Makers of small transmission gears want to cut them from turned blanks without an operator standing by. We need a fully enclosed CNC gear hobbing machine that loads itself, cuts dry, takes off the burr and passes the finished gear on. It runs three shifts in a production hall, among steel chips and dust.

Given: keyed hobs of 32 mm bore, up to 80 mm across and 200 mm long; 400 V three-phase, fused at 63 A; air at 6 bar; chilled water at 3 bar; a 180 mm extraction duct. Blanks arrive lying on their end faces. The first job is a pinion of module 2 with 26 teeth, 56 mm across, 45 mm long, bore 25 mm. Guards follow ISO 13857, electrics IEC 60204-1.

We will build 60 a year, at a cost of no more than €230,000 each. We are a mid-sized machine builder with machining, gear cutting, grinding, sheet-metal, welding and paint shops. Foundries, forges, heat treaters, plastics moulders, extruders and the catalogue trade supply us.

| Need | Target or limit |
|---|---|
| Work diameter | to 130 mm; self-loaded to 100 mm |
| Force between hob and work | 4 kN |
| Helix angle | to 40°, both hands |
| Travel along the work | at least 200 mm |
| Hob shift, to spread wear | at least 150 mm |
| Hob drive | 16 kW, 4,000 rpm |
| Work speed | 600 rpm |
| Clamping pull on the work | up to 30 kN |
| Gear out, blank in | within 6 s |
| Gear quality | ISO 1328 class 6 |
| Door opening for tool change | at least 550 mm wide |
| Floor | 5.6 x 3.5 m |
| Height | 3.9 m; 2.8 m without roof equipment |
| Mass | 9,000 kg |

The designer's answer:

**What 4 kN does to a 32 mm arbor**

The hob bore fixes the arbor at 32 mm, so I start there. As the hob shifts, the cut may lie 190 mm from the arbor's flange. Held only at its taper, the arbor bends F·L³/3EI = 4,000 × 190³ / (3 × 210,000 × 51,500) = 0.85 mm. With a second bearing at the far end, 285 mm from the taper, it bends F·L³/48EI = 0.18 mm, and the clamped hob stiffens it further. So there is an outboard bearing, drawn back 125 mm by a cylinder for tool change.

**Keeping hob and work in step**

Class 6 depends on the ratio between hob and work. A worm drive for the table fails on speed: at 600 rpm even a 40-tooth wheel needs a single-start worm at 24,000 rpm. I take a built-in torque motor, 250 N m and 800 rpm, with its encoder on the spindle. The hob gets a built-in motor too, 19 kW and 4,500 rpm, since a belt or gear train would put stretch or backlash into the ratio. Both stators are cooled by the plant's water. Each spindle runs in two back-to-back pairs of angular contact bearings; one pair locates, the other floats.

**Which parts move**

The work axis stands upright. Blanks arrive on their faces and can be set straight down on a mandrel; a horizontal axis would need every blank tipped over. The column carries the hob toward the work. If the table moved instead, tailstock, loader and chip chute would have to follow it.

The column travels 190 mm, giving centre distances from 10 to 200 mm. A 130 mm gear meets an 80 mm hob at 105 mm, so there is room to retreat. A 3 kW servo on a 40 x 10 screw gives 14.3 N m × 2π / 0.01 m × 0.9 = 8.1 kN. That is too little for the vertical axis: I estimate 890 kg for slide and head, 8.7 kN before any cutting. That axis gets a 4.4 kW servo with 28 N m, hence 15.8 kN, and a brake. To hold the cost, both axes share the 40 x 10 screw and size 45 rails.

The head swivels about a line through the cut, so cutting force has little lever on the swivel however far the hob has shifted. A direct drive is the alternative. If half the 560 kg head stands 90 mm off centre, it must hold 280 × 9.81 × 0.09 = 247 N m, which means a second motor of the table's size. The cost aim decides for a 100:1 worm, which gives 14.3 × 100 × 0.45 = 640 N m. Four spring clamps hold the head during the cut, and oil frees them.

The hob shifts in scraped box ways. Cutting force presses the slide onto their floor, and I want their damping. The servo and the 25 x 5 screw size are the same as the tailstock's.

**A gear out and a blank in**

Two grippers stand opposite each other on a ring that turns round a neck under the tailstock column, 250 mm from its axis to the work. A half turn swaps gear and blank. Jaws, tailstock, clamp, lift and turn add up to 0.06 + 0.91 + 0.4 + 0.25 + 1.0 + 0.25 + 0.4 + 0.91 + 0.06 = 4.2 s. A single arm needs another turn, lift and grip, about 1.6 s more, which leaves almost nothing for acceleration. The 50 mm lift takes a gear's underside to 1,175 mm, 5 mm over the released drawbar.

The work clamp is a rotating cylinder of 90 mm bore with a 30 mm rod. At 70 bar it pulls π/4 × (90² − 30²) × 7 = 39.6 kN. The first pinion's 25 mm bore leaves room only for an M16 drawbar. At full pull that sees 39,600 / 157 = 252 MPa each time, so I set this fixture to 25 bar: 14 kN and 90 MPa.

**Chips, dust and hands**

The table housing is a cone sloping at about 43°, so chips slide off toward a magnetic conveyor in a tunnel inside the bed. A nozzle over the hob takes the dust to a drop-out box above the roof. On the floor the box would cost area; on a bolted stand it comes off for transport.

A stainless partition separates cutting room and loader. Blanks enter through a guard with 75 mm free above the belt. For that gap ISO 13857 asks 850 mm of reach, so the guard ends 850 mm beyond the loader's swing. The front door slides, because a hinged one would sweep the place where the operator stands. The sliding door and the rear door have guard locks, the service door a bolt switch; all three act on the enable of the drives' infeed. Oil and air stay on behind an open guard; how their valves are made safe must be settled before release. The rear flap has only quarter-turn locks and needs a safety switch in the same circuit; the switch's place and the way of its cable are to be worked out.

**Making sixty a year**

Bed, column, slides, head, table housing and tailstock are GJL-300, cast by the full-mould process. Foam models need no pattern store, core boxes or draft, which suits 60 a year and the cost aim. They do ask for holes to let the sand out: 100 mm under the bed's cells, 200 mm in the column's back. The bed is 2,270 x 1,400 mm, with 28 mm walls and 22 mm ribs instead of solid sections, to keep the mass down. Machined pads stand proud, so the wide faces between them stay as cast.

Hob spindle, arbor and worm are case-hardening steel, turned and ground; the worm wheel is bronze. The enclosure is a welded frame of 5 mm tube, thick enough to tap, with 2 mm steel sheets screwed on. Motors, ball screws, rails, bearings, cylinders, clamps, grippers, valves and controls are bought.

The bed is levelled on six wedges first. The table is built aside, piped and lowered in. Column foot, loader and tailstock follow, then column, axial slide, swivel head and the shift slide with its spindle. The frame is lowered over the machine, then come partitions, service bays, walls, doors and roof. Hydraulics, cabinet and wiring come last.

**Against the brief**

- Work diameter: met. The centre distance covers 130 mm; the loader takes 115 mm with jaws to suit, and larger work is loaded by hand.
- Force of 4 kN: the column's 8.1 kN covers it, and the vertical axis needs 8.7 + 4 = 12.7 of its 15.8 kN. The hob motor's 120 N m gives 3 kN at 40 mm radius. So if all 4 kN acts along the hob teeth's path, it is missed in steady cutting and reached only at the motor's peak of 180 N m. Its steady torque must rise to 4,000 × 0.04 = 160 N m; whether the larger motor needs a longer housing is to be worked out. The table's 250 N m is enough for that: the path leans at most about 40° from the work's axis, which takes 4,000 × sin 40° × 0.065 = 167 N m. If all 4 kN acts along the hob, the table needs up to 4,000 × 0.065 = 260 N m, so a slightly stronger motor. The shift drive then misses it too, with 2.4 N m × 2π / 0.005 m × 0.9 = 2.7 kN, and needs a larger servo. Stiffness is to be tested.
- Helix angle: the swivel reaches ±45°, but missed with the first fixture. By my estimate 45° needs the hob at 1,195 mm or higher, so a taller fixture.
- Travel along the work: 250 mm on the axis. How much is free with the tailstock down, and above the taller fixture, is to be tested.
- Hob shift: 180 mm on the axis. With the first fixture I expect 150 mm up to 20° of swivel but only 135 mm at 30°, so missed there. For 150 mm up to 40° the taller fixture also needs slimmer jaws and a longer, slimmer live centre, or the housings at the hob's ends strike them; their sizes, and whether they free it all, are to be worked out. Jaws, belt and the openings round the belt must rise with the fixture.
- Hob drive: met, 19 kW and 4,500 rpm. Work speed: met, 800 rpm.
- Clamping pull: the cylinder gives 39.6 kN, but missed with the first fixture, held to 14 kN. At full pull I estimate only 100,000 clampings for its drawbar, still to be tested. Is 14 kN enough for you on this pinion?
- Gear change: 4.2 s calculated without acceleration; to be tested.
- Passing the gear on: not shown. The loader sets it on the belt that brings the blanks; its way out past them is to be worked out.
- Three shifts: both spindles have seal air against dust. The life of bearings, screws and the drawbar at 14 kN is still to be calculated.
- Gear quality: to be tested, once I have worked out how much of the arbor's 0.18 mm is left with the hob clamped and at a finishing cut's force.
- Door: met, 615 mm clear.
- Floor: met, about 5.1 x 3.1 m with doors shut, the air hose at the cabinet's end included. Height: met, 3.47 m, and about 2.6 m with dust box, stand, ducts and signal tower taken off.
- Mass: about 8,000 kg estimated; to be weighed.
- Supply: not shown. I reckon 36 A for the drives and 10 A for the rest, but the infeed's full 36 kW draws 36,000 / (√3 × 400) = 52 A, which makes 62 of the 63 A. The load with the larger motors is to be worked out. ISO 13857: met at the belt opening, missed behind the rear flap until its switch stops the drives, to be tested at the others. IEC 60204-1: to be tested.
- Cost: not costed; it must be, against the €230,000, before release. Shared screws and servos, the worm swivel, foam models and plain sheets serve it.

Some weak spots remain. A fixed disc shears the burr only at the gear's lower end, so taking off the burr is missed at the upper end. That needs a second disc, on the tailstock arm so that it lifts clear; its holder, and its way past grippers and jaws, are to be worked out. M5 screws in 2 mm sheet hold by only 2.5 turns, which strip at about 24 mm² × 160 MPa = 3.8 kN. So they are tightened to 2 N m, which pulls 2 / (0.2 × 0.005) = 2,000 N. One foot of the dust box's stand rests on bare roof sheet and needs a roof beam under it. The sliding door's lock tongue is 3 mm sheet on one screw, and yields when the door is pulled with 27 mm³ × 210 MPa / 56 mm = 100 N. It must be made thicker and held by two screws, and its strength against forcing must then be tested.

The model that follows does not yet have the second deburring disc, the beam under the dust box's stand, the stronger lock tongue, the larger motors for hob, table and hob shift, the rear flap's switch, safe valves for oil and air, a way out for the finished gears, or the taller fixture with all that goes with it. All of them hold up its release, the taller fixture too: your first pinion does not need it, but the 40° helix and the 150 mm of hob shift do.

design.py (build123d, millimetres) builds the pieces and their assembly, and ends with product, the parts list, where each made piece names the folder of its shop programs. Its other words: bodies: what moves as one, the first standing still; joins: how the copies of a body hold; joints: a tree, each at 0 in the pose drawn; after: joints that move first; stops: copies that meet at the end of a range; loops: pins that close a linkage; couples: gears, screws, belts and cables; followers: pushed along until they touch; springs: their two ends; cables: drawn only; order: each copy with the way it comes from, and how far; show: about six seconds of the product at work; along: threaded on before the wire is fixed; beside: lies by the product; yearly: how many are made in a year; spec: the ratings, loads, sizes and flows of such a product; turn: leaves its place by turning; drives: what moves each axis; tools: tool points with their payload; harnesses: wires and cables with their ends, holds and runs, cut to length. Part 1 of 11:

FILE: design.py
"""CNC vertical gear hobbing machine, 150 mm class, with ring loader, cabinet and dust extraction.

The origin lies on the floor, on the table's axis. One-off pieces are drawn in the frame of their module
(the machine, or HEAD for the hob head); repeated and turned pieces round an origin of their own.
"""

import math
from functools import cache
from itertools import pairwise
from typing import NamedTuple

from build123d import *


LEFT, RIGHT, FRONT, REAR, DOWN, UP = (-1, 0, 0), (1, 0, 0), (0, -1, 0), (0, 1, 0), (0, 0, -1), (0, 0, 1)
BOTH = (-1, 1)
CUT = Mode.SUBTRACT
ON_BASE = (Align.CENTER, Align.CENTER, Align.MIN)

# ---------------------------------------------------------------- main sizes

X0, X1, Y0, Y1, ROOF = -1530, 760, -690, 980, 2510  # outside of the enclosure
SHEET = 2  # guards and cabinet; the inside bend radius is one thickness
BED_TOP = 600
TABLE_TOP = 980
CENTRE_DISTANCE, HOB_Z, SWIVEL = 85, 1160, 20
X_RANGE = (CENTRE_DISTANCE - 200, CENTRE_DISTANCE - 10)
Z_RANGE = (-80, 170)
A_RANGE = (-45 - SWIVEL, 45 - SWIVEL)
V_RANGE = (-90, 90)
TAILSTOCK_STROKE, OUTBOARD_STROKE, CLAMP_STROKE, LIFT_STROKE, JAW_STROKE, DOOR_STROKE = 300, 125, 8, 50, 6, 620
HEAD = Pos(-CENTRE_DISTANCE, 0, HOB_Z) * Rot(SWIVEL, 0, 0)  # x toward the table, y along the hob


# ---------------------------------------------------------------- features, used inside BuildPart

def at(point, way=UP, x=None):
    """A place whose z runs along way."""
    return Plane(point, x or (REAR if way[0] in BOTH else RIGHT), way).location


def span(half, middle=0):
    return middle - half, middle + half


def inset(pair, by):
    return pair[0] + by, pair[1] - by


def mid(pair):
    return (pair[0] + pair[1]) / 2


def row(first, last, count):
    return [first + (last - first) * k / (count - 1) for k in range(count)]


def ring(circle, count, start=0):
    return [(circle / 2 * math.cos(a), circle / 2 * math.sin(a)) for a in (math.radians(start + 360 * k / count) for k in range(count))]


def block(xs, ys, zs, mode=Mode.ADD, r=0, along=Axis.Z):
    """A box between two values on each axis, its edges along one axis rounded by r."""
    with BuildPart(mode=Mode.PRIVATE) as box:
        with Locations((mid(xs), mid(ys), mid(zs))):
            Box(*(abs(b - a) for a, b in (xs, ys, zs)))
        if r:
            fillet(box.edges().filter_by(along), r)
    add(box.part, mode=mode)


def rooms(boxes, r=12):
    """Cored rooms of a casting, rounded in all corners."""
    cores = []
    for sides in boxes:
        with BuildPart(mode=Mode.PRIVATE) as core:
            with Locations(tuple(mid(side) for side in sides)):
                Box(*(abs(b - a) for a, b in sides))
            fillet(core.edges(), r)
        cores.append(core.part)
    add(cores, mode=CUT)


def room(xs, ys, zs, r=12):
    rooms([(xs, ys, zs)], r)


def rod(starts, way, d, length, mode=Mode.ADD):
    """A cylinder from one point, or from each of a list of points."""
    with Locations(*[at(p, way) for p in (starts if isinstance(starts, list) else [starts])]):
        Cylinder(d / 2, length, align=ON_BASE, mode=mode)


def bore(starts, way, d, depth):
    rod(starts, way, d, depth, CUT)


def bores(holes):
    """Several holes at once, each (place, diameter, length) along the z of its place."""
    add([Solid.make_cylinder(d / 2, length, Plane(place)) for place, d, length in holes], mode=CUT)


def turned(profile, place=Location(), mode=Mode.ADD):
    """An outline of (radius, z), revolved about the z of place."""
    with BuildSketch(Plane(place * Plane.XZ.location), mode=Mode.PRIVATE) as half:
        Polygon(*profile, align=None)
    revolve(half.sketch, Axis(place), mode=mode)


def steps(start, *lengths):
    """The outline of a stepped shaft or bore from z = start: (diameter, z of its end), ..."""
    ends = [start, *(z for d, z in lengths)]
    return [(0, start), *((d / 2, z) for (d, _), pair in zip(lengths, zip(ends, ends[1:])) for z in pair), (0, ends[-1])]


def hollow(outside, inside):
    """The outline of a sleeve, from those of a shaft and of its bore."""
    return outside[1:-1] + inside[-2:0:-1]


def eased(outline, size=0.5):
    """An outline with a chamfer on each square outside corner; steps of 2 and less stay sharp."""
    p, new = [Vector(q) for q in outline], []
    hand = sum(a.cross(b).Z for a, b in zip(p, p[1:] + p[:1]))
    for a, b, c in zip(p[-1:] + p, p, p[1:] + p[:1]):
        come, go = (b - a).normalized(), (c - b).normalized()
        square = b.X > 0 and come.cross(go).Z * math.copysign(1, hand) > 0.999 and min((b - a).length, (c - b).length) > max(2.05, 2 * size)
        new += [b - come * size, b + go * size] if square else [b]
    return [(q.X, q.Y) for q in new]


def rounded(outline):
    """A face from corners (u, v) or (u, v, radius)."""
    with BuildSketch(mode=Mode.PRIVATE) as face:
        Polygon(*[p[:2] for p in outline], align=None)
        for u, v, r in (p for p in outline if len(p) == 3):
            fillet(face.vertices().sort_by_distance((u, v, 0))[0], r)
    return face.sketch


def prism(axis, extent, outline, mode=Mode.ADD):
    """An outline in the other two coordinates, extruded along "x", "y" or "z"."""
    plane, way = {"x": (Plane.YZ.offset(extent[0]), RIGHT), "y": (Plane.XZ.offset(-extent[0]), REAR), "z": (Plane.XY.offset(extent[0]), UP)}[axis]
    with BuildSketch(plane, mode=Mode.PRIVATE) as section:
        if isinstance(outline, list):
            Polygon(*outline, align=None)
        else:
            add(outline)
    extrude(section.sketch, extent[1] - extent[0], dir=way, mode=mode)


def tube(xs, ys, zs, wall):
    """A length of rectangular hollow section, along its longest side."""
    sides = [xs, ys, zs]
    k = max(range(3), key=lambda i: sides[i][1] - sides[i][0])
    along = (Axis.X, Axis.Y, Axis.Z)[k]
    block(*sides, r=2 * wall, along=along)
    block(*(s if i == k else inset(s, wall) for i, s in enumerate(sides)), CUT, wall, along)


def lip(a, b, out, rise, high, t=SHEET):
    """A square bend and flange on the edge a to b of a sheet's outer face: out points off the sheet, rise through it."""
    a, b = Vector(a), Vector(b)
    with BuildSketch(Plane(a, out, Vector(out).cross(Vector(rise))), mode=Mode.PRIVATE) as bend:
        with BuildLine():
            RadiusArc((0, 0), (2 * t, 2 * t), -2 * t)
            Polyline((2 * t, 2 * t), (2 * t, high), (t, high), (t, 2 * t))
            RadiusArc((t, 2 * t), (0, t), t)
            Line((0, t), (0, 0))
        make_face()
    extrude(bend.sketch, (b - a).length, dir=(b - a).normalized())


def pan(xs, ys, zs, face, rims=(), t=SHEET):
    """A sheet on the side "face" of a box, with flanges as deep as the box on the sides "rims"; corners are relieved."""
    box, side = [xs, ys, zs], lambda way: next((i, int(v > 0)) for i, v in enumerate(way) if v)
    k, end = side(face)
    flat = [list(s) for s in box]
    flat[k][1 - end] = box[k][end] - face[k] * t
    for rim in rims:
        i, e = side(rim)
        flat[i][e] -= 2 * t * rim[i]
    block(*flat)
    for rim in rims:
        i, e = side(rim)
        a, b = ([box[k][end] if n == k else flat[i][e] if n == i else flat[n][m] for n in range(3)] for m in (0, 1))
        lip(a, b, rim, tuple(-v for v in face), box[k][1] - box[k][0], t)


def folded(points, t=SHEET):
    """The section of a folded sheet: one face runs through points, the metal lies to their left."""
    p = [Vector(q) for q in points]
    ways = [(b - a).normalized() for a, b in zip(p, p[1:])]
    normals = [Vector(-w.Y, w.X) for w in ways]
    other = [q + (m + n) * (t / (1 + m.dot(n))) for q, m, n in zip(p, normals[:1] + normals, normals + normals[-1:])]
    with BuildSketch(mode=Mode.PRIVATE) as section:
        Polygon(*[(q.X, q.Y) for q in p + other[::-1]], align=None)
        for k in range(1, len(p) - 1):
            outer, inner = (p[k], other[k]) if ways[k - 1].cross(ways[k]).Z > 0 else (other[k], p[k])
            for corner, r in ((outer, 2 * t), (inner, t)):
                fillet(section.vertices().sort_by_distance(corner)[0], r)
    return section.sketch


def mesh(xs, ys, pitch, opening, rim):
    """A plate with a field of square holes."""
    counts = [int((b - a - 2 * rim + pitch - opening) // pitch) for a, b in (xs, ys)]
    square = Wire.make_rect(opening, opening)
    holes = [square.moved(Pos(mid(xs), mid(ys)) * p) for p in GridLocations(pitch, pitch, *counts).local_locations]
    return Face(Wire.make_rect(xs[1] - xs[0], ys[1] - ys[0]).moved(Pos(mid(xs), mid(ys))), holes)


def pipe(points, radius, d, inside=0):
    """A bent rod or tube through points, with bends of one centre-line radius."""
    with BuildLine(mode=Mode.PRIVATE) as path:
        FilletPolyline(*points, radius=radius)
    with BuildSketch(Plane(points[0], z_dir=Vector(points[1]) - Vector(points[0])), mode=Mode.PRIVATE) as section:
        Circle(d / 2)
        if inside:
            Circle(inside / 2, mode=CUT)
    sweep(section.sketch, path.wire())


def coiled(points, d, turns):
    """Points of a coil of mean diameter d round a smooth curve that lies in a plane across x."""
    core = Edge.make_spline([Vector(p) for p in points])
    spots = [(k / (4 * turns), k * math.pi / 2) for k in range(4 * turns + 1)]
    return [tuple(core @ s + (Vector(RIGHT) * math.cos(a) + (core % s).cross(Vector(RIGHT)).normalized() * math.sin(a)) * d / 2) for s, a in spots]


def gear(module, teeth, backlash, helix=0):
    """The outline of an involute gear of 20 degrees, with a tooth on +x."""
    m = module / math.cos(math.radians(helix))
    angle = math.atan(math.tan(math.radians(20)) * m / module)
    pitch, involute = m * teeth / 2, lambda a: math.tan(a) - a
    base, tip, root = pitch * math.cos(angle), pitch + module, pitch - 1.25 * module
    form = math.hypot(base, pitch * math.sin(angle) - module / math.sin(angle))  # the root fillet ends here
    half = lambda r: (math.pi * m / 2 - backlash) / (2 * pitch) + involute(angle) - involute(math.acos(base / r))
    foot = (math.pi * m / 4 - backlash / 2 + 0.57 * module) / pitch
    spot = lambda r, k, off: Vector(r * math.cos(a := 2 * math.pi * k / teeth + off), r * math.sin(a))
    edges = []
    for k in range(teeth):
        for side in BOTH:
            edges.append(Edge.make_three_point_arc(*(spot(r, k, side * half(r)) for r in (form, (form + tip) / 2, tip))))
            edges.append(Edge.make_three_point_arc(spot(root, k, side * foot), spot(0.74 * root + 0.26 * form, k, side * (0.3 * foot + 0.7 * half(form))), spot(form, k, side * half(form))))
        edges += [Edge.make_three_point_arc(*(spot(tip, k, side * half(tip)) for side in (-1, 0, 1))), Edge.make_line(spot(root, k, foot), spot(root, k + 1, -foot))]
    return Face(Wire(edges))


# ---------------------------------------------------------------- screws: one pattern gives the copies and the holes of both pieces

# Screws in what turns, slides or shakes are set in thread locker
PITCH = {4: 0.7, 5: 0.8, 6: 1, 8: 1.25, 10: 1.5, 12: 1.75, 16: 2}
CLEARANCE = {4: 4.5, 5: 5.5, 6: 6.6, 8: 9, 10: 11, 12: 13.5, 16: 17.5}
COUNTERBORE = {4: 8, 5: 10, 6: 11, 8: 15, 10: 18, 12: 20, 16: 26}
CAP_HEAD = {4: (7, 3), 5: (8.5, 4), 6: (10, 5), 8: (13, 6), 10: (16, 8), 12: (18, 10), 16: (24, 14)}  # ISO 4762: diameter, key
BUTTON_HEAD = {4: (7.6, 2.5), 5: (9.5, 3), 6: (10.5, 4), 8: (14, 5)}  # ISO 7380


@cache
def make_screw(d, length, button):
    head, key = (BUTTON_HEAD if button else CAP_HEAD)[d]
    high = 0.55 * d if button else d
    crown = [(head / 2, 0.08 * d), (0.43 * head, 0.3 * d), (0.22 * head, high)] if button else [(head / 2, 0.9 * d), (head / 2 - 0.1 * d, d)]
    with BuildPart() as screw:
        turned([(0, -length), (0.4 * d, -length), (d / 2, 0.1 * d - length), (d / 2, 0), (head / 2, 0), *crown, (0, high)])
        with BuildSketch(Plane.XY.offset(high)):
            RegularPolygon(key / 2, 6, major_radius=False)
        extrude(amount=-0.55 * high, mode=CUT)
    return screw.part


@cache
def make_nut(d, flats, high):
    with BuildPart() as nut:
        with BuildSketch():
            RegularPolygon(flats / 2, 6, major_radius=False)
            Circle(d / 2, mode=CUT)
        extrude(amount=high)
    return nut.part


class Screws(NamedTuple):
    d: int
    length: float
    grip: float  # from under the head to the tapped piece
    seats: list  # under the heads, z pointing out
    sink: float = 0  # depth of the counterbore
    button: bool = False
    frame: Location = Location()

    def name(self):
        return f"{'ISO7380' if self.button else 'ISO4762'} M{self.d}x{self.length}"

    def piece(self):
        return f"{'Button' if self.button else 'Cap'} screw M{self.d}x{self.length}"

    def tapped(self):
        """The depth of its holes in the tapped piece."""
        return self.length - self.grip + 3 * PITCH[self.d]

    def placed(self, place):
        return self._replace(seats=[place * seat for seat in self.seats])

    def copies(self):
        return [self.frame * seat * make_screw(self.d, self.length, self.button) for seat in self.seats]


def seats(way, xs, ys, zs):
    """Screw seats at every combination of the coordinates, each one number or several."""
    xs, ys, zs = (v if isinstance(v, (list, tuple)) else [v] for v in (xs, ys, zs))
    return [at((x, y, z), way) for x in xs for y in ys for z in zs]


def circle_seats(place, circle, count, z=0, start=45):
    return [place * Pos(x, y, z) for x, y in ring(circle, count, start)]


def sheet_screws(places, grip=SHEET, d=5):
    """Button heads into tapped tube or sheet."""
    return Screws(d, next(n for n in (10, 16, 20, 30) if n >= grip + 1.2 * d), grip, places, button=True)


def clear(*patterns):
    bores([(seat * Pos(0, 0, -p.grip), CLEARANCE[p.d], p.grip) for p in patterns for seat in p.seats] + [(seat, COUNTERBORE[p.d], p.sink) for p in patterns if p.sink for seat in p.seats])


def tap(*patterns):
    bores([(seat * Pos(0, 0, -p.grip - p.tapped()), p.d, p.tapped()) for p in patterns for seat in p.seats])


def threads(pattern, place=Location(), count=None):
    """The tapped holes that a bought unit at place offers to the first count screws of a pattern."""
    spot = lambda seat, z: [round(v, 3) for v in (place.inverse() * seat * Pos(0, 0, -z)).position]
    return [{"male": False, "d": pattern.d, "pitch": PITCH[pattern.d], "from": spot(s, pattern.grip), "to": spot(s, pattern.length + 1)} for s in pattern.seats[:count]]


# ---------------------------------------------------------------- drilled passages for oil, air and water, with their fittings and plugs

PORT, PLUG, GLAND, EYE = (13.157, 1.337, 14), (10, 1, 11), (25, 1.5, 12), (16, 2, 30)  # G1/4, M10 x 1, M25 x 1.5, M16 for an eye bolt: diameter, pitch, depth
FITTING_HIGH, NIPPLE_HIGH, GLAND_HIGH = 30, 16, 26
TIE_STUD, TIE_MOUNT = (6, 1, 9), (18, 9)  # thread; square, high
SWITCH_THREAD, SWITCH_NUT, SWITCH_LONG, SWITCH_GAP = (8, 1), (21, 25), 50, 2  # proximity switch M8 x 1: its lock nut and its end, from the sensing face


class Drilling(NamedTuple):
    start: tuple
    way: tuple  # into the piece
    d: float
    depth: float
    mouth: tuple = ()  # its thread

    def place(self):
        return at(self.start, tuple(-v for v in self.way))


def drill(drillings):
    bores([(at(hole.start, hole.way), hole.d, hole.depth) for hole in drillings])
    if any(hole.mouth for hole in drillings):
        bores([(at(hole.start, hole.way), *hole.mouth[::2]) for hole in drillings if hole.mouth])


def drill_points(drillings):
    for hole in drillings:
        turned([(0, hole.depth), (hole.d / 2, hole.depth), (0, hole.depth + 0.3 * hole.d)], at(hole.start, hole.way), CUT)


def mouths(drillings, kind):
    return [hole.place() for hole in drillings if hole.mouth == kind]


def switch_seat(place, start, end, deep):
    """The tapped hole for a proximity switch, between two distances from its sensing face."""
    way = place.z_axis.direction * math.copysign(1, end - start)
    return Drilling(tuple((place * Pos(0, 0, start)).position), tuple(round(v) for v in way), SWITCH_THREAD[0] - SWITCH_THREAD[1], deep, (*SWITCH_THREAD, abs(end - start)))


@cache
def make_proximity_switch():
    """It senses toward -z; its lead leaves along z."""
    with BuildPart() as switch:
        turned(eased(steps(0, (SWITCH_THREAD[0], SWITCH_LONG - 8), (6, SWITCH_LONG))))
        prism("z", SWITCH_NUT, ring(13 / math.cos(math.pi / 6), 6))
    return switch.part


def nipples(places, d=12):
    """The hose connections that a bought unit comes with."""
    for place in places:
        turned(steps(-1, (d + 4, 6), (d, NIPPLE_HIGH)), place)
        turned(steps(0, (d / 2, NIPPLE_HIGH)), place, CUT)


@cache
def make_fitting():
    """Stud fitting ISO 8434-1 with its union nut; the stud points to -z."""
    with BuildPart() as fitting:
        turned(steps(-12, (PORT[0], 0), (18, 2), (14, FITTING_HIGH)))
        for flats, zs in ((19, (2, 9)), (17, (14, FITTING_HIGH - 2))):
            prism("z", zs, ring(flats / math.cos(math.pi / 6), 6))
        bore((0, 0, FITTING_HIGH), DOWN, 7, FITTING_HIGH + 12)
    return fitting.part


@cache
def make_socket_plug(d, long, key, sunk=0):
    """Screw plugs and set screws, from z = -sunk downward."""
    with BuildPart() as plug:
        turned(eased(steps(-long - sunk, (d, -sunk)), 0.1 * d))
        prism("z", (-sunk - 0.45 * long, -sunk), ring(key / math.cos(math.pi / 6), 6), CUT)
    return plug.part


@cache
def make_gland():
    with BuildPart() as gland:
        turned(eased(steps(-8, (GLAND[0], GLAND_HIGH)), 1))
        for zs in ((0, 5), (9, GLAND_HIGH - 4)):
            prism("z", zs, ring(29 / math.cos(math.pi / 6), 6))
        bore((0, 0, -8), UP, 18, GLAND_HIGH + 6)  # up to its membrane
    return gland.part


@cache
def make_tie_mount():
    square, high = TIE_MOUNT
    with BuildPart() as mount:
        block(span(square / 2), span(square / 2), (0, high), r=2)
        for xs, ys in ((span(square), span(5)), (span(5), span(square))):
            block(xs, ys, (high - 5.5, high - 2.5), CUT)
        rod((0, 0, 0), DOWN, TIE_STUD[0], 7)
    return mount.part


@cache
def make_o_ring(inside, cord):
    with BuildPart() as seal:
        Torus((inside + cord) / 2, cord / 2)
    return seal.part


# ---------------------------------------------------------------- bought drive parts, at catalogue sizes

class Motor(NamedTuple):
    square: float
    circle: float
    screw: int
    spigot: float
    spigot_high: float
    flange: float
    shaft: float
    shaft_long: float
    long: float
    key: float
    centre: float  # thread in the shaft's end


class Support(NamedTuple):  # flanged screw support, and the lock nut, shaft end and coupling that go with it
    bore: float
    square: float
    across: float
    circle: float
    screw: int
    pilot: float
    seat: float
    flange: float
    nut: float
    nut_long: float
    end: float
    end_long: float
    coupling: float
    coupling_long: float
    hub: float


class BallScrew(NamedTuple):
    d: float
    lead: float
    nut: float
    nut_long: float
    flange: float
    flange_thick: float
    flats: float
    circle: float
    screw: int
    angles: tuple


class Rail(NamedTuple):
    wide: float
    high: float
    pitch: float
    screw: int
    sink: float
    top: float  # of the carriage
    gap: float
    carriage_wide: float
    carriage_long: float
    holes: float
    thread: int
    deep: float


SERVO_80, SERVO_130, SERVO_180 = Motor(80, 90, 6, 70, 3, 8, 19, 35, 150, 6, 6), Motor(130, 145, 8, 110, 6, 12, 24, 65, 236, 8, 6), Motor(180, 200, 12, 114.3, 3.2, 18, 35, 79, 255, 10, 12)
FK20, FK30 = Support(20, 68, 85, 70, 6, 57, 30, 22, 32, 10, 17, 25, 49, 59, 22), Support(30, 93, 117, 95, 10, 75, 32, 30, 45, 12, 25, 38, 66, 83, 31)
SCREW_25 = BallScrew(25, 5, 40, 51, 62, 10, 48, 51, 6, (0, 45, 135, 180, 225, 315))
SCREW_40 = BallScrew(40, 10, 63, 83, 93, 14, 70, 78, 8, (15, 45, 135, 165, 195, 225, 315, 345))
RAIL_15, RAIL_25, RAIL_45 = Rail(15, 15, 120, 4, 5.3, 28, 4.3, 34, 61, 26, 4, 5), Rail(23, 22, 60, 6, 9, 40, 5.5, 48, 84, 35, 6, 8), Rail(45, 38, 105, 12, 17, 70, 9.5, 86, 139, 60, 10, 17)
BEARING_FIT = 0.02  # seats of inner rings are k5
SHRINK_FIT, STATOR_FIT = 0.04, 0.09  # rotors and thin rings on ground seats, and stators in bored ones, are fitted warm
STOP_BUFFER, END_BUFFER, OVERTRAVEL = (20, 40, 8), (40, 40, 10), 5  # diameter, length, stud
COLLAR = 2  # a support's inner rings stand out of its housing
LANTERN = {SERVO_80: (100, 116, 6), SERVO_130: (150, 176, 8), SERVO_180: (200, 240, 8)}  # square, bolt circle, screw
LANTERN_FOOT, LANTERN_CORNER = 20, 5
OIL_PORT = 0.3  # a carriage takes its oil from above, through a metering nozzle this share of its length from the middle
NUT_OIL = 34  # from a ball nut's flange to its metered oil groove; the V and Z1 nuts and the Z1 carriages are greased by hand
JACKET_SEAL, JACKET_CHANNEL, JACKET_CORD = 9, 26, 3  # from a stator's end to its O-ring and to its first channel; the O-ring's cord


def shaft_end(support):
    """Above the support's seat: the end of the journal, and of the shaft."""
    journal = support.flange + COLLAR + support.nut_long + 2
    return journal, journal + support.end_long


def motor_face(support, motor):
    return shaft_end(support)[1] + support.coupling_long - 2 * support.hub + motor.shaft_long


class Drive(NamedTuple):
    """Support, coupling, lantern and servo in line; place is the face that they stand on, z toward the motor."""
    place: Location
    support: Support
    motor: Motor
    frame: Location = Location()

    def seat(self):
        return self.frame * self.place

    def shoulder(self):
        return self.seat() * Pos(0, 0, -self.support.seat - COLLAR) * Rot(180, 0, 0)

    def lock_nut(self):
        return self.seat() * Pos(0, 0, self.support.flange + COLLAR)

    def coupling(self):
        return self.seat() * Pos(0, 0, shaft_end(self.support)[1] - self.support.hub)

    def flange(self):
        return self.seat() * Pos(0, 0, motor_face(self.support, self.motor)) * Rot(180, 0, 0)

    def case(self):
        """The motor with its plugs turned a quarter round."""
        return self.flange() * Rot(0, 0, 90)

    def support_screws(self):
        s = self.support
        return Screws(s.screw, 50 if s is FK30 else 30, s.flange, circle_seats(self.place, s.circle, 4, s.flange), frame=self.frame)

    def lantern_screws(self):
        _, circle, d = LANTERN[self.motor]
        return Screws(d, 35 if d == 8 else 30, LANTERN_FOOT, circle_seats(self.place, circle, 4, LANTERN_FOOT), frame=self.frame)

    def motor_screws(self):
        m = self.motor
        return Screws(m.screw, {6: 20, 8: 30, 12: 40}[m.screw], m.flange, circle_seats(self.place, m.circle, 4, motor_face(self.support, m) + m.flange), frame=self.frame)


def drive_seat(drive):
    """The pilot bore and tapped holes for a drive, in the piece that carries it."""
    turned(steps(-drive.support.seat - COLLAR, (drive.support.pilot, 0)), drive.place, CUT)
    tap(drive.support_screws(), drive.lantern_screws())


def lantern_blank(support, motor):
    """Square bar, its corners turned away above the foot."""
    (square, circle, screw), high = LANTERN[motor], motor_face(support, motor)
    return hollow(steps(0, (1.42 * square, LANTERN_FOOT), (circle - COUNTERBORE[screw], high)), steps(0, (support.across + 4, support.flange + 18), (motor.spigot, high)))


def lantern_windows(support, motor):
    """The ways to the coupling's clamp screws."""
    hubs = (shaft_end(support)[1] - support.hub + z for z in inset((0, support.coupling_long), 0.35 * support.hub))
    return [Drilling((LANTERN[motor][0] / 2, round(0.35 * support.coupling), round(z)), LEFT, 16, LANTERN[motor][0] / 2) for z in hubs]


@cache
def make_lantern(support, motor):
    drive, square = Drive(Location(), support, motor), LANTERN[motor][0]
    with BuildPart() as lantern:
        turned(lantern_blank(support, motor))
        block(span(square / 2), span(square / 2), (0, motor_face(support, motor)), Mode.INTERSECT, LANTERN_CORNER)
        drill(lantern_windows(support, motor))
        clear(drive.lantern_screws())
        tap(drive.motor_screws())
    return lantern.part


def jacket_channels(ends):
    return row(*inset(ends, JACKET_CHANNEL), 2 * round((ends[1] - ends[0]) / 50))


def make_stator(inside, outside, ends, ports=0):
    """With its cooling jacket: water comes in and leaves at the angle "ports", and goes round from channel to channel."""
    channels = jacket_channels(ends)
    with BuildPart() as stator:
        turned(eased(hollow(steps(ends[0], (outside, ends[1])), steps(ends[0], (inside + 8, ends[0] + 25), (inside, ends[1] - 25), (inside + 8, ends[1]))), 1))
        for z in inset(ends, JACKET_SEAL):
            add(make_sleeve(outside - 1.6 * JACKET_CORD, outside + 2, *span(2, z)), mode=CUT)
        for z in channels:
            add(make_sleeve(outside - 8, outside + 2, *span(6, z)), mode=CUT)
        for k, zs in enumerate(zip(channels, channels[1:])):
            with Locations(Rot(0, 0, ports + 180 * (k + 1)) * Pos(outside / 2, 0, mid(zs))):
                Box(7, 16, zs[1] - zs[0], mode=CUT)
    return stator.part


def jacket_seals(outside, ends):
    return [Pos(0, 0, z) * make_o_ring(outside - 5, JACKET_CORD) for z in inset(ends, JACKET_SEAL)]


def motor_sockets(m):
    """Power and encoder."""
    return [at((0, 0.65 * m.square, z), REAR) for z in (-0.55 * m.long, 0.45 * min(90, m.square - 4) - m.long)]


@cache
def make_motor_case(m):
    """The flange on z = 0, the body below it."""
    cover = min(90, m.square - 4)
    with BuildPart() as case:
        block(span(m.square / 2), span(m.square / 2), (0.3 * cover - m.long, 0))
        chamfer(case.edges().filter_by(Axis.Z), 0.06 * m.square)
        block(span(cover / 2), span(cover / 2), (-m.long, 0.3 * cover - m.long))  # encoder
        bore([(x, y, -m.flange) for x, y in ring(m.circle, 4, 45)], DOWN, 2 * CLEARANCE[m.screw], m.long)
        rod((0, 0, 0), UP, m.spigot, m.spigot_high)
        bore([(x, y, 0) for x, y in ring(m.circle, 4, 45)], DOWN, CLEARANCE[m.screw], m.flange)
        for _, y, z in (socket.position for socket in motor_sockets(m)):
            block(span(0.15 * m.square), (0.35 * m.square, y), span(0.14 * cover, z))
        bore((0, 0, m.spigot_high), DOWN, m.shaft + 0.2, m.spigot_high + 0.8 * m.long)
    return case.part


@cache
def make_motor_shaft(m):
    with BuildPart() as shaft:
        turned(steps(-0.75 * m.long, (m.shaft, m.shaft_long)))
        chamfer(shaft.edges().group_by(Axis.Z)[-1], 0.04 * m.shaft)
        block(span(m.key / 2), (0, m.shaft / 2 + 0.4 * m.key), span(0.3 * m.shaft_long, 0.58 * m.shaft_long))  # key
        bore((0, 0, m.shaft_long), DOWN, m.centre, 2 * m.centre)
    return shaft.part


@cache
def make_support_housing(s):
    """The screw's shoulder lies on z = 0, the support below it."""
    face = -COLLAR - s.seat
    with BuildPart() as housing:
        turned(steps(face - s.flange, (s.across, face), (s.pilot, -COLLAR)))
        block(span(s.square / 2), span(s.square / 2), (face - s.flange, 0), Mode.INTERSECT)
        bore([(x, y, face) for x, y in ring(s.circle, 4, 45)], DOWN, CLEARANCE[s.screw], s.flange)
        bore((0, 0, -COLLAR), DOWN, 1.4 * s.bore + 3.1, s.seat + s.flange)
    return housing.part


@cache
def make_sleeve(inside, outside, start, end):
    """Spacers, bushes, plain rings and the inner rings of a support."""
    with BuildPart() as sleeve:
        turned([(inside / 2, start), (outside / 2, start), (outside / 2, end), (inside / 2, end)])
    return sleeve.part


def make_support_inner(s):
    return make_sleeve(s.bore, 1.4 * s.bore + 3, -s.seat - s.flange - 2 * COLLAR, 0)


@cache
def make_lock_nut(d, outside, long):
    with BuildPart() as nut:
        add(make_sleeve(d, outside, 0, long))
        with PolarLocations(outside / 2, 4):
            Box(4, 5, long, align=ON_BASE, mode=CUT)
    return nut.part


@cache
def make_coupling(s, motor):
    far = s.coupling_long - s.hub
    waves = [(s.coupling - (3 if k % 2 else 12), z) for k, z in enumerate(row(s.hub, far, 8)[1:])]
    with BuildPart() as coupling:
        turned(steps(0, (s.coupling, s.hub), *waves, (s.coupling, s.coupling_long)))
        turned(steps(0, (s.end, s.hub), (s.coupling - 14, far), (motor.shaft, s.coupling_long)), mode=CUT)
        block(span(motor.key / 2), (-motor.shaft / 2 - 0.45 * motor.key, 0), (far, s.coupling_long), CUT)  # keyway
        for zs in ((0, 0.7 * s.hub), (far + 0.3 * s.hub, s.coupling_long)):  # slits and screws of the clamp hubs
            block(span(0.5), (0, s.coupling), zs, CUT)
            bore((0.2 * s.coupling, 0.35 * s.coupling, mid(zs)), RIGHT, 0.18 * s.coupling, s.coupling)
    return coupling.part


def journal(s):
    """The steps of a shaft from its shoulder through a support."""
    return (s.bore, shaft_end(s)[0]), (s.end, shaft_end(s)[1])


@cache
def make_ball_screw(b, s, long):
    """In its drive's frame; the ball thread is drawn at its major diameter."""
    shoulder = -s.seat - COLLAR
    with BuildPart() as screw:
        turned(steps(shoulder - long, (b.d, shoulder), *journal(s)))
    return screw.part


@cache
def make_ball_nut(b):
    """The flange stands on z = 0, the body below it."""
    with BuildPart() as nut:
        turned(steps(b.flange_thick - b.nut_long, (b.nut, 0), (b.flange, b.flange_thick)))
        block(span(b.flange), span(b.flats / 2), span(b.nut_long), Mode.INTERSECT)
        clear(nut_screws(b, Location()))
        bore((0, 0, b.flange_thick), DOWN, b.d + 0.4, b.nut_long)
        if b is SCREW_40:  # oil groove and hole
            add(make_sleeve(b.nut - 3, b.nut + 1, *span(3, -NUT_OIL)), mode=CUT)
            bore((0, 0, -NUT_OIL), REAR, 3, b.nut)
    return nut.part


def nut_screws(b, place, frame=Location()):
    return Screws(b.screw, 30 if b is SCREW_40 else 20, b.flange_thick, [place * Rot(0, 0, a) * Pos(b.circle / 2, 0, b.flange_thick) for a in b.angles], frame=frame)


def nut_seat(b, place, deep):
    turned(steps(-deep, (b.nut, 0)), place, CUT)
    tap(nut_screws(b, place))


def rail_section(r, play=0):
    w, n, h = r.wide / 2 + play, 0.35 * r.wide + play, r.high
    half = [(w, 0), (w, 0.45 * h), (n, 0.58 * h), (n, 0.68 * h), (w, 0.8 * h), (w, 0.95 * h + play), (w - 0.05 * h, h + play)]
    return half + [(-y, z) for y, z in half[::-1]]


def rail_screws(r, long, places, length):
    count = int((long - 0.6 * r.pitch) // r.pitch) + 1
    return Screws(r.screw, length, r.high - r.sink, [p * Pos(x, 0, r.high - r.sink) for p in places for x in row(*span((count - 1) * r.pitch / 2), count)], r.sink)


@cache
def make_rail(r, long):
    """Along x, its foot on z = 0."""
    with BuildPart() as rail:
        prism("x", span(long / 2), rail_section(r))
        clear(rail_screws(r, long, [Location()], 0))
    return rail.part


def carriage_screws(r, places, grip, length, sink=0):
    return Screws(r.thread, length, grip, [p * Pos(x, y, r.top + grip) for p in places for x in span(r.holes / 2) for y in span(r.holes / 2)], sink)


@cache
def make_carriage(r):
    with BuildPart() as carriage:
        block(span(0.35 * r.carriage_long), span(r.carriage_wide / 2), (r.gap, r.top))
        block(span(r.carriage_long / 2), span(r.carriage_wide / 2 - 1), (r.gap, r.top - 1))  # end caps and wipers
        prism("x", span(r.carriage_long / 2), rail_section(r, 0.08), CUT)
        bore([(x, y, r.top) for x in span(r.holes / 2) for y in span(r.holes / 2)], DOWN, r.thread, r.deep)
        if r is RAIL_45:
            bore([(x, 0, r.top) for x in span(OIL_PORT * r.carriage_long)], DOWN, 3, r.top - r.high)
    return carriage.part


def race(d, outside):
    """Pitch radius and ball of an angular contact bearing."""
    return (d + outside) / 4, 0.29 * (outside - d)


@cache
def make_outer_ring(d, outside, wide, balls):
    """Its back, with the high shoulder, lies on z = 0."""
    mean, ball = race(d, outside)
    with BuildPart() as outer:
        turned([(mean + 0.2 * ball, 0), (outside / 2, 0), (outside / 2, wide), (mean + 0.47 * ball, wide), (mean + 0.47 * ball, wide / 2), (mean + 0.2 * ball, wide / 2)])
        with Locations((0, 0, wide / 2)):
            Torus(mean, 0.52 * ball, mode=CUT)
        chamfer(outer.edges().filter_by(GeomType.CIRCLE).group_by(SortBy.RADIUS)[-1], 1.1)
    return outer.part


@cache
def make_inner_ring(d, outside, wide, balls):
    """With its balls and cage."""
    mean, ball = race(d, outside)
    with BuildPart() as inner:
        add(make_sleeve(d, 2 * mean - 0.6 * ball, 0, wide))
        chamfer(inner.edges().filter_by(GeomType.CIRCLE).group_by(SortBy.RADIUS)[0], 1.1)
        add(make_sleeve(2 * mean - 0.24 * ball, 2 * mean + 0.24 * ball, *span(0.43 * wide, wide / 2)))
        with Locations(*[(x, y, wide / 2) for x, y in ring(2 * mean, balls)]):
            Sphere(ball / 2)
    return inner.part


def back_to_back(heights, bearing):
    return [Pos(0, 0, heights[0] + bearing[2]) * Rot(180, 0, 0), Pos(0, 0, heights[1])]


def make_thin_ring(d, outside, wide, outer):
    parting = 0.3 * d + 0.7 * outside
    return make_sleeve(parting + 0.1, outside, 0, wide) if outer else make_sleeve(d, parting, 0, wide)


@cache
def make_buffer(d, long, stud):
    """Rubber, on a plate with a stud that points to -z."""
    with BuildPart() as buffer:
        turned(steps(-1.5 * stud, (stud, 0), (d, long)))
    return buffer.part


def buffer_seat(place, size):
    turned(steps(-2 * size[2], (size[2], 0)), place, CUT)


# ---------------------------------------------------------------- bed and X axis

TRAY_X, TRAY_Y, TRAY_RIM, TRAY_SHEET = (-2040, 755), (-655, 965), 60, 3
WEDGE = (200, 120, 58)
BED_X, BED_Y, BED_FOOT = (-1520, 750), (-620, 780), TRAY_SHEET + WEDGE[2]
BED_STEP = (-190, 700)  # right of this x the bed ends at this y
BED_WALL, BED_DECK, BED_RIB, PAD = 28, 35, 22, 5  # machined pads stand proud of the casting
BED_RIBS_X, BED_RIBS_Y = (-1110, -720, -330, 360), (-350, 0, 350)
FEET = [(-1380, -550), (-480, -550), (600, -550), (-1380, 710), (-330, 710), (600, 630)]
FOOT_POCKET = (170, 110, 115)  # wide, deep, high
FOOT_FLANGE = 45
FOOT_SCREWS = Screws(16, 70, FOOT_FLANGE, [at((x, y, BED_FOOT + FOOT_FLANGE)) for x, y in FEET])
TROUGH_X, TROUGH_Y, TROUGH_FLOOR = (BED_X[0], -356), span(115), 500  # for the X screw
PLUG_RECESS = ((-1160, -990), (TROUGH_Y[1] - 30, 240), 566)  # for the plugs of the X motor: x, y, floor
TUNNEL_X, TUNNEL_Y, TUNNEL_Z = (-420, BED_X[1]), (-575, -405), (270, 520)  # for the chip conveyor
CHIP_MOUTH_X = (-400, 200)
TABLE_WELL, WELL_SEAT = 400, 60
CABLE_WAY = (90, 250, 130)  # from the well to the rear wall: x, z, diameter
RAIL_PAD, RAIL_EDGE = 32, 7  # half width of a rail's pad; height of the edge that the master rail is set against
WAY_TOP, X_RAIL_Y, X_RAIL_LONG, X_RAIL_MIDDLE = 620, 350, 810, -870
X_RAILS = [Pos(X_RAIL_MIDDLE, s * X_RAIL_Y, WAY_TOP) for s in BOTH]
X_CARRIAGES = [Pos(x, s * X_RAIL_Y, WAY_TOP) for s in BOTH for x in (-1040, -660)]
X_RAIL_SCREWS = rail_screws(RAIL_45, X_RAIL_LONG, X_RAILS, 40)
X_SCREW_Z, X_SEAT, X_THREAD = 590, -734, 310
X_DRIVE = Drive(at((X_SEAT, 0, X_SCREW_Z), LEFT, DOWN), FK30, SERVO_130)
X_BRACKET_X, X_BRACKET_Y = (-545, -480), span(70)
X_NUT = at((X_BRACKET_X[0], 0, X_SCREW_Z), LEFT)
X_NUT_SCREWS = nut_screws(SCREW_40, X_NUT)
X_BUFFERS = [at((X_SEAT + FK30.seat, 48, X_SCREW_Z + 55), RIGHT), at((TROUGH_X[1], 52, X_SCREW_Z - 20), LEFT)]
CONVEYOR_SCREWS = Screws(8, 20, 5, seats(RIGHT, BED_X[1] + 5, span(100, mid(TUNNEL_Y)), (300, 400)))
WAY_HOOD_X, WAY_HOOD_HALF, WAY_HOOD_TOP = (-467, -348), 450, 749  # the way cover telescopes into it
WAY_HOOD_SCREWS = sheet_screws(seats(UP, WAY_HOOD_X[1] + 14, (-380, -220, 220, 380), BED_TOP + SHEET), d=6)


def make_drip_tray():
    with BuildPart() as tray:
        pan(TRAY_X, TRAY_Y, (0, TRAY_RIM), DOWN, (LEFT, RIGHT, FRONT, REAR), TRAY_SHEET)
    return tray.part


@cache
def make_levelling_wedge():
    with BuildPart() as wedge:
        block(span(WEDGE[0] / 2), span(WEDGE[1] / 2), (0, WEDGE[2]), r=8)
        for z in (16, 38):
            block(span(WEDGE[0]), (-WEDGE[1], 3 - WEDGE[1] / 2), (z, z + 2), CUT)  # joints between its three plates
        prism("x", (WEDGE[0] / 2, WEDGE[0] / 2 + 14), [(y, WEDGE[2] / 2 + z) for y, z in ring(27.7, 6)])  # screw that drives the wedge
        bore((0, 0, WEDGE[2]), DOWN, FOOT_SCREWS.d, 35)
    return wedge.part


def bed_pads():
    """Under the frame's rails, the column foot and the way hood."""
    return [((BED_X[0], LEFT_POSTS[1] + 5), (BED_Y[0] + 25, BED_Y[1] - 25)), ((RIGHT_POSTS[0] - 5, BED_X[1]), (BED_Y[0] + 25, BED_STEP[1] - 25)),
            (inset((FOOT_OUTLINE[0][0], FOOT_OUTLINE[1][0]), -5), span(FOOT_HALF + 60)), ((TROUGH_X[1], WAY_HOOD_X[1] + 30), (TUNNEL_Y[1] + 10, WAY_HOOD_HALF))]


def foot_pocket(x, y):
    wide, deep, high = FOOT_POCKET
    return span(wide / 2, x), span(deep, y + math.copysign(70, y)), (BED_FOOT + FOOT_FLANGE, BED_FOOT + FOOT_FLANGE + high)


def core_holes(xs, ys):
    """One under each cell of the bed, clear of its feet; two where the table's well parts the cell."""
    if xs[0] < 0 < xs[1] and 0 in ys:
        return [(x, 1.3 * mid(ys)) for x in inset(xs, 100)]
    return [(mid(xs), mid(ys) if 0 in ys else math.copysign(428, mid(ys)))]


def cast_bed():
    (step_x, step_y), sole, deck = BED_STEP, BED_FOOT + PAD, BED_TOP - PAD
    inside, edge = (sole + BED_WALL, deck - BED_DECK), BED_WALL - BED_RIB / 2
    cells = [(xs, ys) for xs in pairwise((BED_X[0] + edge, *BED_RIBS_X, BED_X[1] - edge)) for ys in pairwise((BED_Y[0] + edge, *BED_RIBS_Y, (BED_Y[1] if xs[1] < step_x else step_y) - edge))]
    with BuildPart() as bed:
        prism("z", (sole, deck), [(BED_X[0], BED_Y[0]), (BED_X[1], BED_Y[0]), (BED_X[1], step_y), (step_x, step_y), (step_x, BED_Y[1]), (BED_X[0], BED_Y[1])])
        fillet(bed.edges().filter_by(Axis.Z), 20)
        rooms([(inset(xs, BED_RIB / 2), inset(ys, BED_RIB / 2), inside) for xs, ys in cells], 15)
        room((BED_RIBS_X[2] + BED_RIB / 2, step_x - BED_WALL), (step_y - 3 * BED_WALL, BED_Y[1] - BED_WALL), inset(inside, 15))
        bore([(x, y, sole) for xs, ys in cells for x, y in core_holes(xs, ys)], UP, 100, BED_WALL)
        rooms([(span(45, x), span(45, y), (inside[1] - 70, inside[1])) for x in BED_RIBS_X[:2] for y in span(X_RAIL_Y)], 15)  # the ribs do not cross under the rails
        for s in BOTH:
            block(span(X_RAIL_LONG / 2 + 10, X_RAIL_MIDDLE), span(RAIL_PAD, s * X_RAIL_Y), (deck, WAY_TOP))
        block(span(X_RAIL_LONG / 2 + 10, X_RAIL_MIDDLE), (X_RAIL_Y - RAIL_PAD - 10, X_RAIL_Y - RAIL_45.wide / 2), (deck, WAY_TOP + RAIL_EDGE))
        block((TROUGH_X[0] + 5, TROUGH_X[1] + BED_RIB), inset(TROUGH_Y, -BED_RIB), (TROUGH_FLOOR - BED_RIB, deck - 1), r=20, along=Axis.X)
        block((TROUGH_X[1], -TABLE_WELL / 2), span(50), (X_SCREW_Z - 48, deck - 1), r=12, along=Axis.X)
        block(*(inset(side, -BED_RIB) for side in PLUG_RECESS[:2]), (PLUG_RECESS[2] - BED_RIB, deck - 1), r=20 + BED_RIB)
        block((TUNNEL_X[0] - BED_RIB, TUNNEL_X[1] - 5), (BED_Y[0] + 5, TUNNEL_Y[1] + BED_RIB), (TUNNEL_Z[0] - BED_RIB, deck - 1), r=20, along=Axis.X)
        rod((0, 0, sole), UP, TABLE_WELL + 20 + 2 * BED_RIB, deck - sole)
        rod((0, 0, deck), UP, HOUSING_FLANGE + 4, PAD)
        for xs, ys in bed_pads():
            block(xs, ys, (deck, BED_TOP))
        for x, y in FEET:  # pads on the levelling wedges, and pockets over them
            xs, ys, zs = foot_pocket(x, y)
            block(inset(xs, -BED_RIB), span(65, y), (BED_FOOT, zs[1] + BED_RIB + 8), r=12)
            block(xs, ys, zs, CUT, 15, Axis.Y)
        block((FEET[3][0] + 130, FEET[4][0] - 130), (BED_Y[1] - 12, BED_Y[1]), (BED_FOOT + 50, BED_FOOT + 135), CUT, 15, Axis.Y)
        block(TROUGH_X, TROUGH_Y, (TROUGH_FLOOR, BED_TOP + 20), CUT, 10, Axis.X)
        block(*PLUG_RECESS[:2], (PLUG_RECESS[2], BED_TOP), CUT, 20)
        block((TROUGH_X[1], -262), span(27), (X_SCREW_Z - 26, BED_TOP + 20), CUT, 10, Axis.X)  # the X screw is drawn back into this notch to lift it out
        block((X_SEAT, X_SEAT + FK30.seat), TROUGH_Y, (TROUGH_FLOOR, X_SCREW_Z + 80))  # wall for the X screw's support
        block(TUNNEL_X, TUNNEL_Y, TUNNEL_Z, CUT, 3, Axis.X)
        block(CHIP_MOUTH_X, TUNNEL_Y, (TUNNEL_Z[1] - 5, BED_TOP), CUT, 30)
        room((CHIP_MOUTH_X[1] + BED_RIB, BED_X[1] - BED_WALL), inset(TUNNEL_Y, -6), (TUNNEL_Z[1] - 25, inside[1]), 15)  # thins the roof of the tunnel
        prism("x", (WAY_HOOD_X[1] + 40, CHIP_MOUTH_X[1] - 30), [(TUNNEL_Y[1], deck - 22), (TUNNEL_Y[1] + 50, deck), (TUNNEL_Y[0] - 25, deck), (TUNNEL_Y[0], deck - 22)], CUT)  # chips slide in here
        turned(steps(sole, (TABLE_WELL + 20, BED_TOP - WELL_SEAT), (TABLE_WELL, BED_TOP)), mode=CUT)
        bore((CABLE_WAY[0], 0, CABLE_WAY[1]), REAR, CABLE_WAY[2], step_y)
        for y, way in ((BED_Y[0], REAR), (BED_Y[1], FRONT)):
            bore([(x, y, 470) for x in (-1250, -560)], way, 70, BED_WALL)  # lifting bars go in here
    return bed.part


BED_DRILLINGS = [*[Drilling((620, y, BED_TOP - PAD), DOWN, 21, 45, (24, 3, 40)) for y in span(350)],  # for eye bolts
                 Drilling((X_SEAT, X_BUFFERS[1].position.Y, X_BUFFERS[1].position.Z), RIGHT, 14, FK30.seat),  # lets drill and tap through to the buffer's seat
                 *[Drilling((BED_X[1], y, 200), LEFT, 5, 12, TIE_STUD) for y in (520, -150)]]
EARTH_SCREWS = Screws(8, 20, 2, seats(REAR, 220, BED_STEP[1] + 2, 150))  # over the lug of the earth wire


def make_bed():
    with BuildPart() as bed:
        add(cast_bed())
        for place in X_BUFFERS:
            buffer_seat(place, END_BUFFER)
        drive_seat(X_DRIVE)
        drill(BED_DRILLINGS)
        clear(FOOT_SCREWS)
        tap(X_RAIL_SCREWS, HOUSING_SCREWS, COLUMN_FOOT_SCREWS, FRAME_SCREWS, CONVEYOR_SCREWS, JUNCTION_SCREWS, EARTH_SCREWS, WAY_HOOD_SCREWS)
    return bed.part


def make_way_hood():
    wall, low = WAY_HOOD_X[1] - SHEET, BED_TOP + 2 * SHEET
    with BuildPart() as hood:
        pan(WAY_HOOD_X, span(WAY_HOOD_HALF), (low, WAY_HOOD_TOP), RIGHT, (UP, FRONT, REAR))
        block((wall - 4, wall + SHEET), span(COLUMN_BASE_HALF + 8), (WAY_COVER_TOP - 34, WAY_HOOD_TOP), CUT)
        for ys in ((-395, -200), (200, 395)):
            lip(*((wall, y, low) for y in ys), DOWN, RIGHT, 28)
        clear(WAY_HOOD_SCREWS)
    return hood.part


def make_chip_conveyor():
    """Magnetic conveyor: the chips slide on its closed deck.."""
    ys, zs = inset(TUNNEL_Y, 3), (TUNNEL_Z[0], TUNNEL_Z[0] + 150)
    with BuildPart() as conveyor:
        block((TUNNEL_X[0] + 5, BED_X[1]), ys, zs)
        block((BED_X[1], BED_X[1] + 5), span(112, mid(ys)), zs)
        block((TUNNEL_X[0] + 8, BED_X[1] + 5), inset(ys, 3), (zs[1] - 50, zs[1]), CUT)
        clear(CONVEYOR_SCREWS)
    return conveyor.part


def make_x_nut_bracket():
    with BuildPart() as bracket:
        block(X_BRACKET_X, X_BRACKET_Y, (X_SCREW_Z - 50, COLUMN_BASE[0]))
        chamfer(bracket.edges().filter_by(Axis.X).group_by(Axis.Z)[0], 15)
        nut_seat(SCREW_40, X_NUT, X_BRACKET_X[1] - X_BRACKET_X[0])
        drill(X_BRACKET_DRILLINGS)
        tap(X_BRACKET_SCREWS)
    return bracket.part


# ---------------------------------------------------------------- column and Z axis

COLUMN_X, COLUMN_HALF, COLUMN_TOP, COLUMN_WALL = (-1110, -545), 295, 1780, 22
COLUMN_BASE, COLUMN_BASE_HALF = (WAY_TOP + RAIL_45.top, 740), 410
COLUMN_FACE, COLUMN_FACE_HALF = 45, 375  # the plate that carries the Z rails
COLUMN_FLOOR, COLUMN_SHELVES = COLUMN_BASE[0] + 36, (1080, 1430)
SCREW_RECESS = (85, 80)  # deep, half wide
COLUMN_SCREWS = carriage_screws(RAIL_45, X_CARRIAGES, 35, 50, 15)
X_BRACKET_SCREWS = Screws(12, 60, 35, seats(UP, (-525, -497), span(48), COLUMN_BASE[0] + 35), 15)
Z_RAIL_Y, Z_RAIL_LONG, Z_RAIL_MIDDLE, Z_CARRIAGE_SPREAD = 320, 915, 1225, 210
Z_RAILS = [at((COLUMN_X[1], s * Z_RAIL_Y, Z_RAIL_MIDDLE), RIGHT, UP) for s in BOTH]
Z_CARRIAGES = [at((COLUMN_X[1], s * Z_RAIL_Y, z), RIGHT, UP) for s in BOTH for z in span(Z_CARRIAGE_SPREAD, HOB_Z)]
Z_RAIL_SCREWS = rail_screws(RAIL_45, Z_RAIL_LONG, Z_RAILS, 40)
Z_SCREW_X, Z_THREAD = -560, 480
CAP_TOP = COLUMN_TOP + FK30.seat
Z_DRIVE = Drive(at((Z_SCREW_X, 0, CAP_TOP), UP, FRONT), FK30, SERVO_180)
CAP_SCREWS = Screws(12, 40, 19, seats(UP, (-1085, -700), span(COLUMN_HALF - 25), COLUMN_TOP + 19) + seats(UP, -570, span(140), COLUMN_TOP + 19), 13)
SLIDE_Z, Z_LUG_HIGH = span(300, HOB_Z), 70
RECESS_FLOOR = SLIDE_Z[1] - Z_LUG_HIGH + Z_RANGE[0] - OVERTRAVEL - END_BUFFER[1]
STOP_POST_AT, STOP_POST_LONG = at((Z_SCREW_X + 55, 45, COLUMN_TOP), DOWN), COLUMN_TOP - SLIDE_Z[1] - Z_RANGE[1] - OVERTRAVEL - END_BUFFER[1]
Z_BUFFERS = [at((Z_SCREW_X - 30, 45, RECESS_FLOOR)), STOP_POST_AT * Pos(0, 0, STOP_POST_LONG)]
GUARD_X, GUARD_Y, GUARD_Z = (-1105, -495), -450, (760, 1670)
GUARD_BOSSES = inset(GUARD_Z, 150)
SIDE_GUARD_SCREWS = sheet_screws(seats(LEFT, COLUMN_X[0] - SHEET, -COLUMN_HALF + 25, GUARD_BOSSES) + seats(FRONT, COLUMN_X[1] - COLUMN_FACE / 2, GUARD_Y, GUARD_BOSSES), d=6)
WAY_COVER_X, WAY_COVER_TOP = (COLUMN_X[1] + RAIL_EDGE + 1, -350), COLUMN_BASE[1] + SHEET
WAY_COVER_SCREWS = sheet_screws(seats(UP, -525, (-250, -120, 120, 250), WAY_COVER_TOP), d=6)
COLUMN_OIL_Y, COLUMN_OIL_Z, X_NUT_OIL = 250, COLUMN_BASE[0] + 18, X_BRACKET_X[0] + NUT_OIL  # galleries in the base, to the carriages and the nut
X_CARRIAGE_OIL = inset([c.position.X for c in X_CARRIAGES[:2]], OIL_PORT * RAIL_45.carriage_long)
COLUMN_DRILLINGS = [
    Drilling((COLUMN_X[0], COLUMN_OIL_Y, COLUMN_OIL_Z), RIGHT, 6, X_NUT_OIL - COLUMN_X[0] + 5, PORT),
    *[Drilling((x, COLUMN_BASE_HALF, COLUMN_OIL_Z), FRONT, 6, COLUMN_BASE_HALF + reach + 5, PLUG) for x, reach in (*((x, X_RAIL_Y) for x in X_CARRIAGE_OIL), (X_NUT_OIL, 0))],
    *[Drilling((x, y, COLUMN_BASE[0]), UP, 4, COLUMN_OIL_Z - COLUMN_BASE[0]) for x, y in (*((x, y) for x in X_CARRIAGE_OIL for y in span(X_RAIL_Y)), (X_NUT_OIL, 0))]]

X_BRACKET_DRILLINGS = [Drilling((X_NUT_OIL, 0, COLUMN_BASE[0]), DOWN, 10, COLUMN_BASE[0] - X_SCREW_Z - 28)]
CAP_EYE = [Drilling((-800, 0, CAP_TOP), DOWN, 14, FK30.seat, (*EYE[:2], FK30.seat))]
CAP_NOSE = 105
CAP_OUTLINE = [(x, s * y, 15) for s in BOTH for x, y in ((COLUMN_X[0], COLUMN_HALF), (COLUMN_X[1], COLUMN_HALF), (COLUMN_X[1], CAP_NOSE), (Z_SCREW_X + CAP_NOSE, CAP_NOSE))[::-s]]


def cast_column():
    back, face = COLUMN_X
    deep, half = SCREW_RECESS
    room_x, room_y = (back + COLUMN_WALL, face - deep - COLUMN_WALL), span(COLUMN_HALF - COLUMN_WALL)
    side = [(room_x[0], room_y[1], 25), (face - COLUMN_FACE, room_y[1], 25), (face - COLUMN_FACE, half + COLUMN_WALL, 25), (room_x[1], half + COLUMN_WALL, 25)]
    with BuildPart() as column:
        block((back, X_BRACKET_X[1]), span(COLUMN_BASE_HALF), COLUMN_BASE, r=15)
        block(COLUMN_X, span(COLUMN_HALF), (COLUMN_BASE[1], COLUMN_TOP), r=15)
        block((face - COLUMN_FACE, face), span(COLUMN_FACE_HALF), (COLUMN_BASE[1], COLUMN_TOP))
        block((face, face + RAIL_EDGE), (Z_RAIL_Y - RAIL_PAD - 10, Z_RAIL_Y - RAIL_45.wide / 2), span(Z_RAIL_LONG / 2, Z_RAIL_MIDDLE))
        for z in GUARD_BOSSES:
            block((face - COLUMN_FACE, face), (GUARD_Y + SHEET, -COLUMN_FACE_HALF), span(15, z))
        for s in BOTH:  # gussets
            prism("x", span(12, -850), [(s * COLUMN_HALF, COLUMN_BASE[1]), (s * (COLUMN_BASE_HALF - 5), COLUMN_BASE[1]), (s * COLUMN_HALF, 1250)])
        levels = (COLUMN_FLOOR - 10, *COLUMN_SHELVES, COLUMN_TOP - 25)
        for low, top in (inset(zs, 10) for zs in zip(levels, levels[1:])):
            with BuildPart(mode=CUT) as core:
                extrude(Pos(0, 0, low) * rounded(side + [(x, -y, r) for x, y, r in side[::-1]]), top - low, dir=UP)
                fillet(core.edges().filter_by(Plane.XY), 10)
            bore((back, 0, (low + top) / 2), RIGHT, 200, COLUMN_WALL)  # core holes
        bore((mid(room_x), 0, COLUMN_BASE[1]), UP, 260, COLUMN_TOP)
        block((face - deep, face + 20), span(half), (RECESS_FLOOR, COLUMN_TOP), CUT, 10)
        room((face - deep, face - COLUMN_FACE + 20), span(half), (COLUMN_FLOOR, RECESS_FLOOR - 35))
        bore([(room_x[1], 0, z) for z in (910, 1200)], RIGHT, 100, COLUMN_WALL)
        bore((mid(room_x) + 120, -COLUMN_HALF, 1680), REAR, 50, 2 * COLUMN_HALF)  # lifting bar
    return column.part
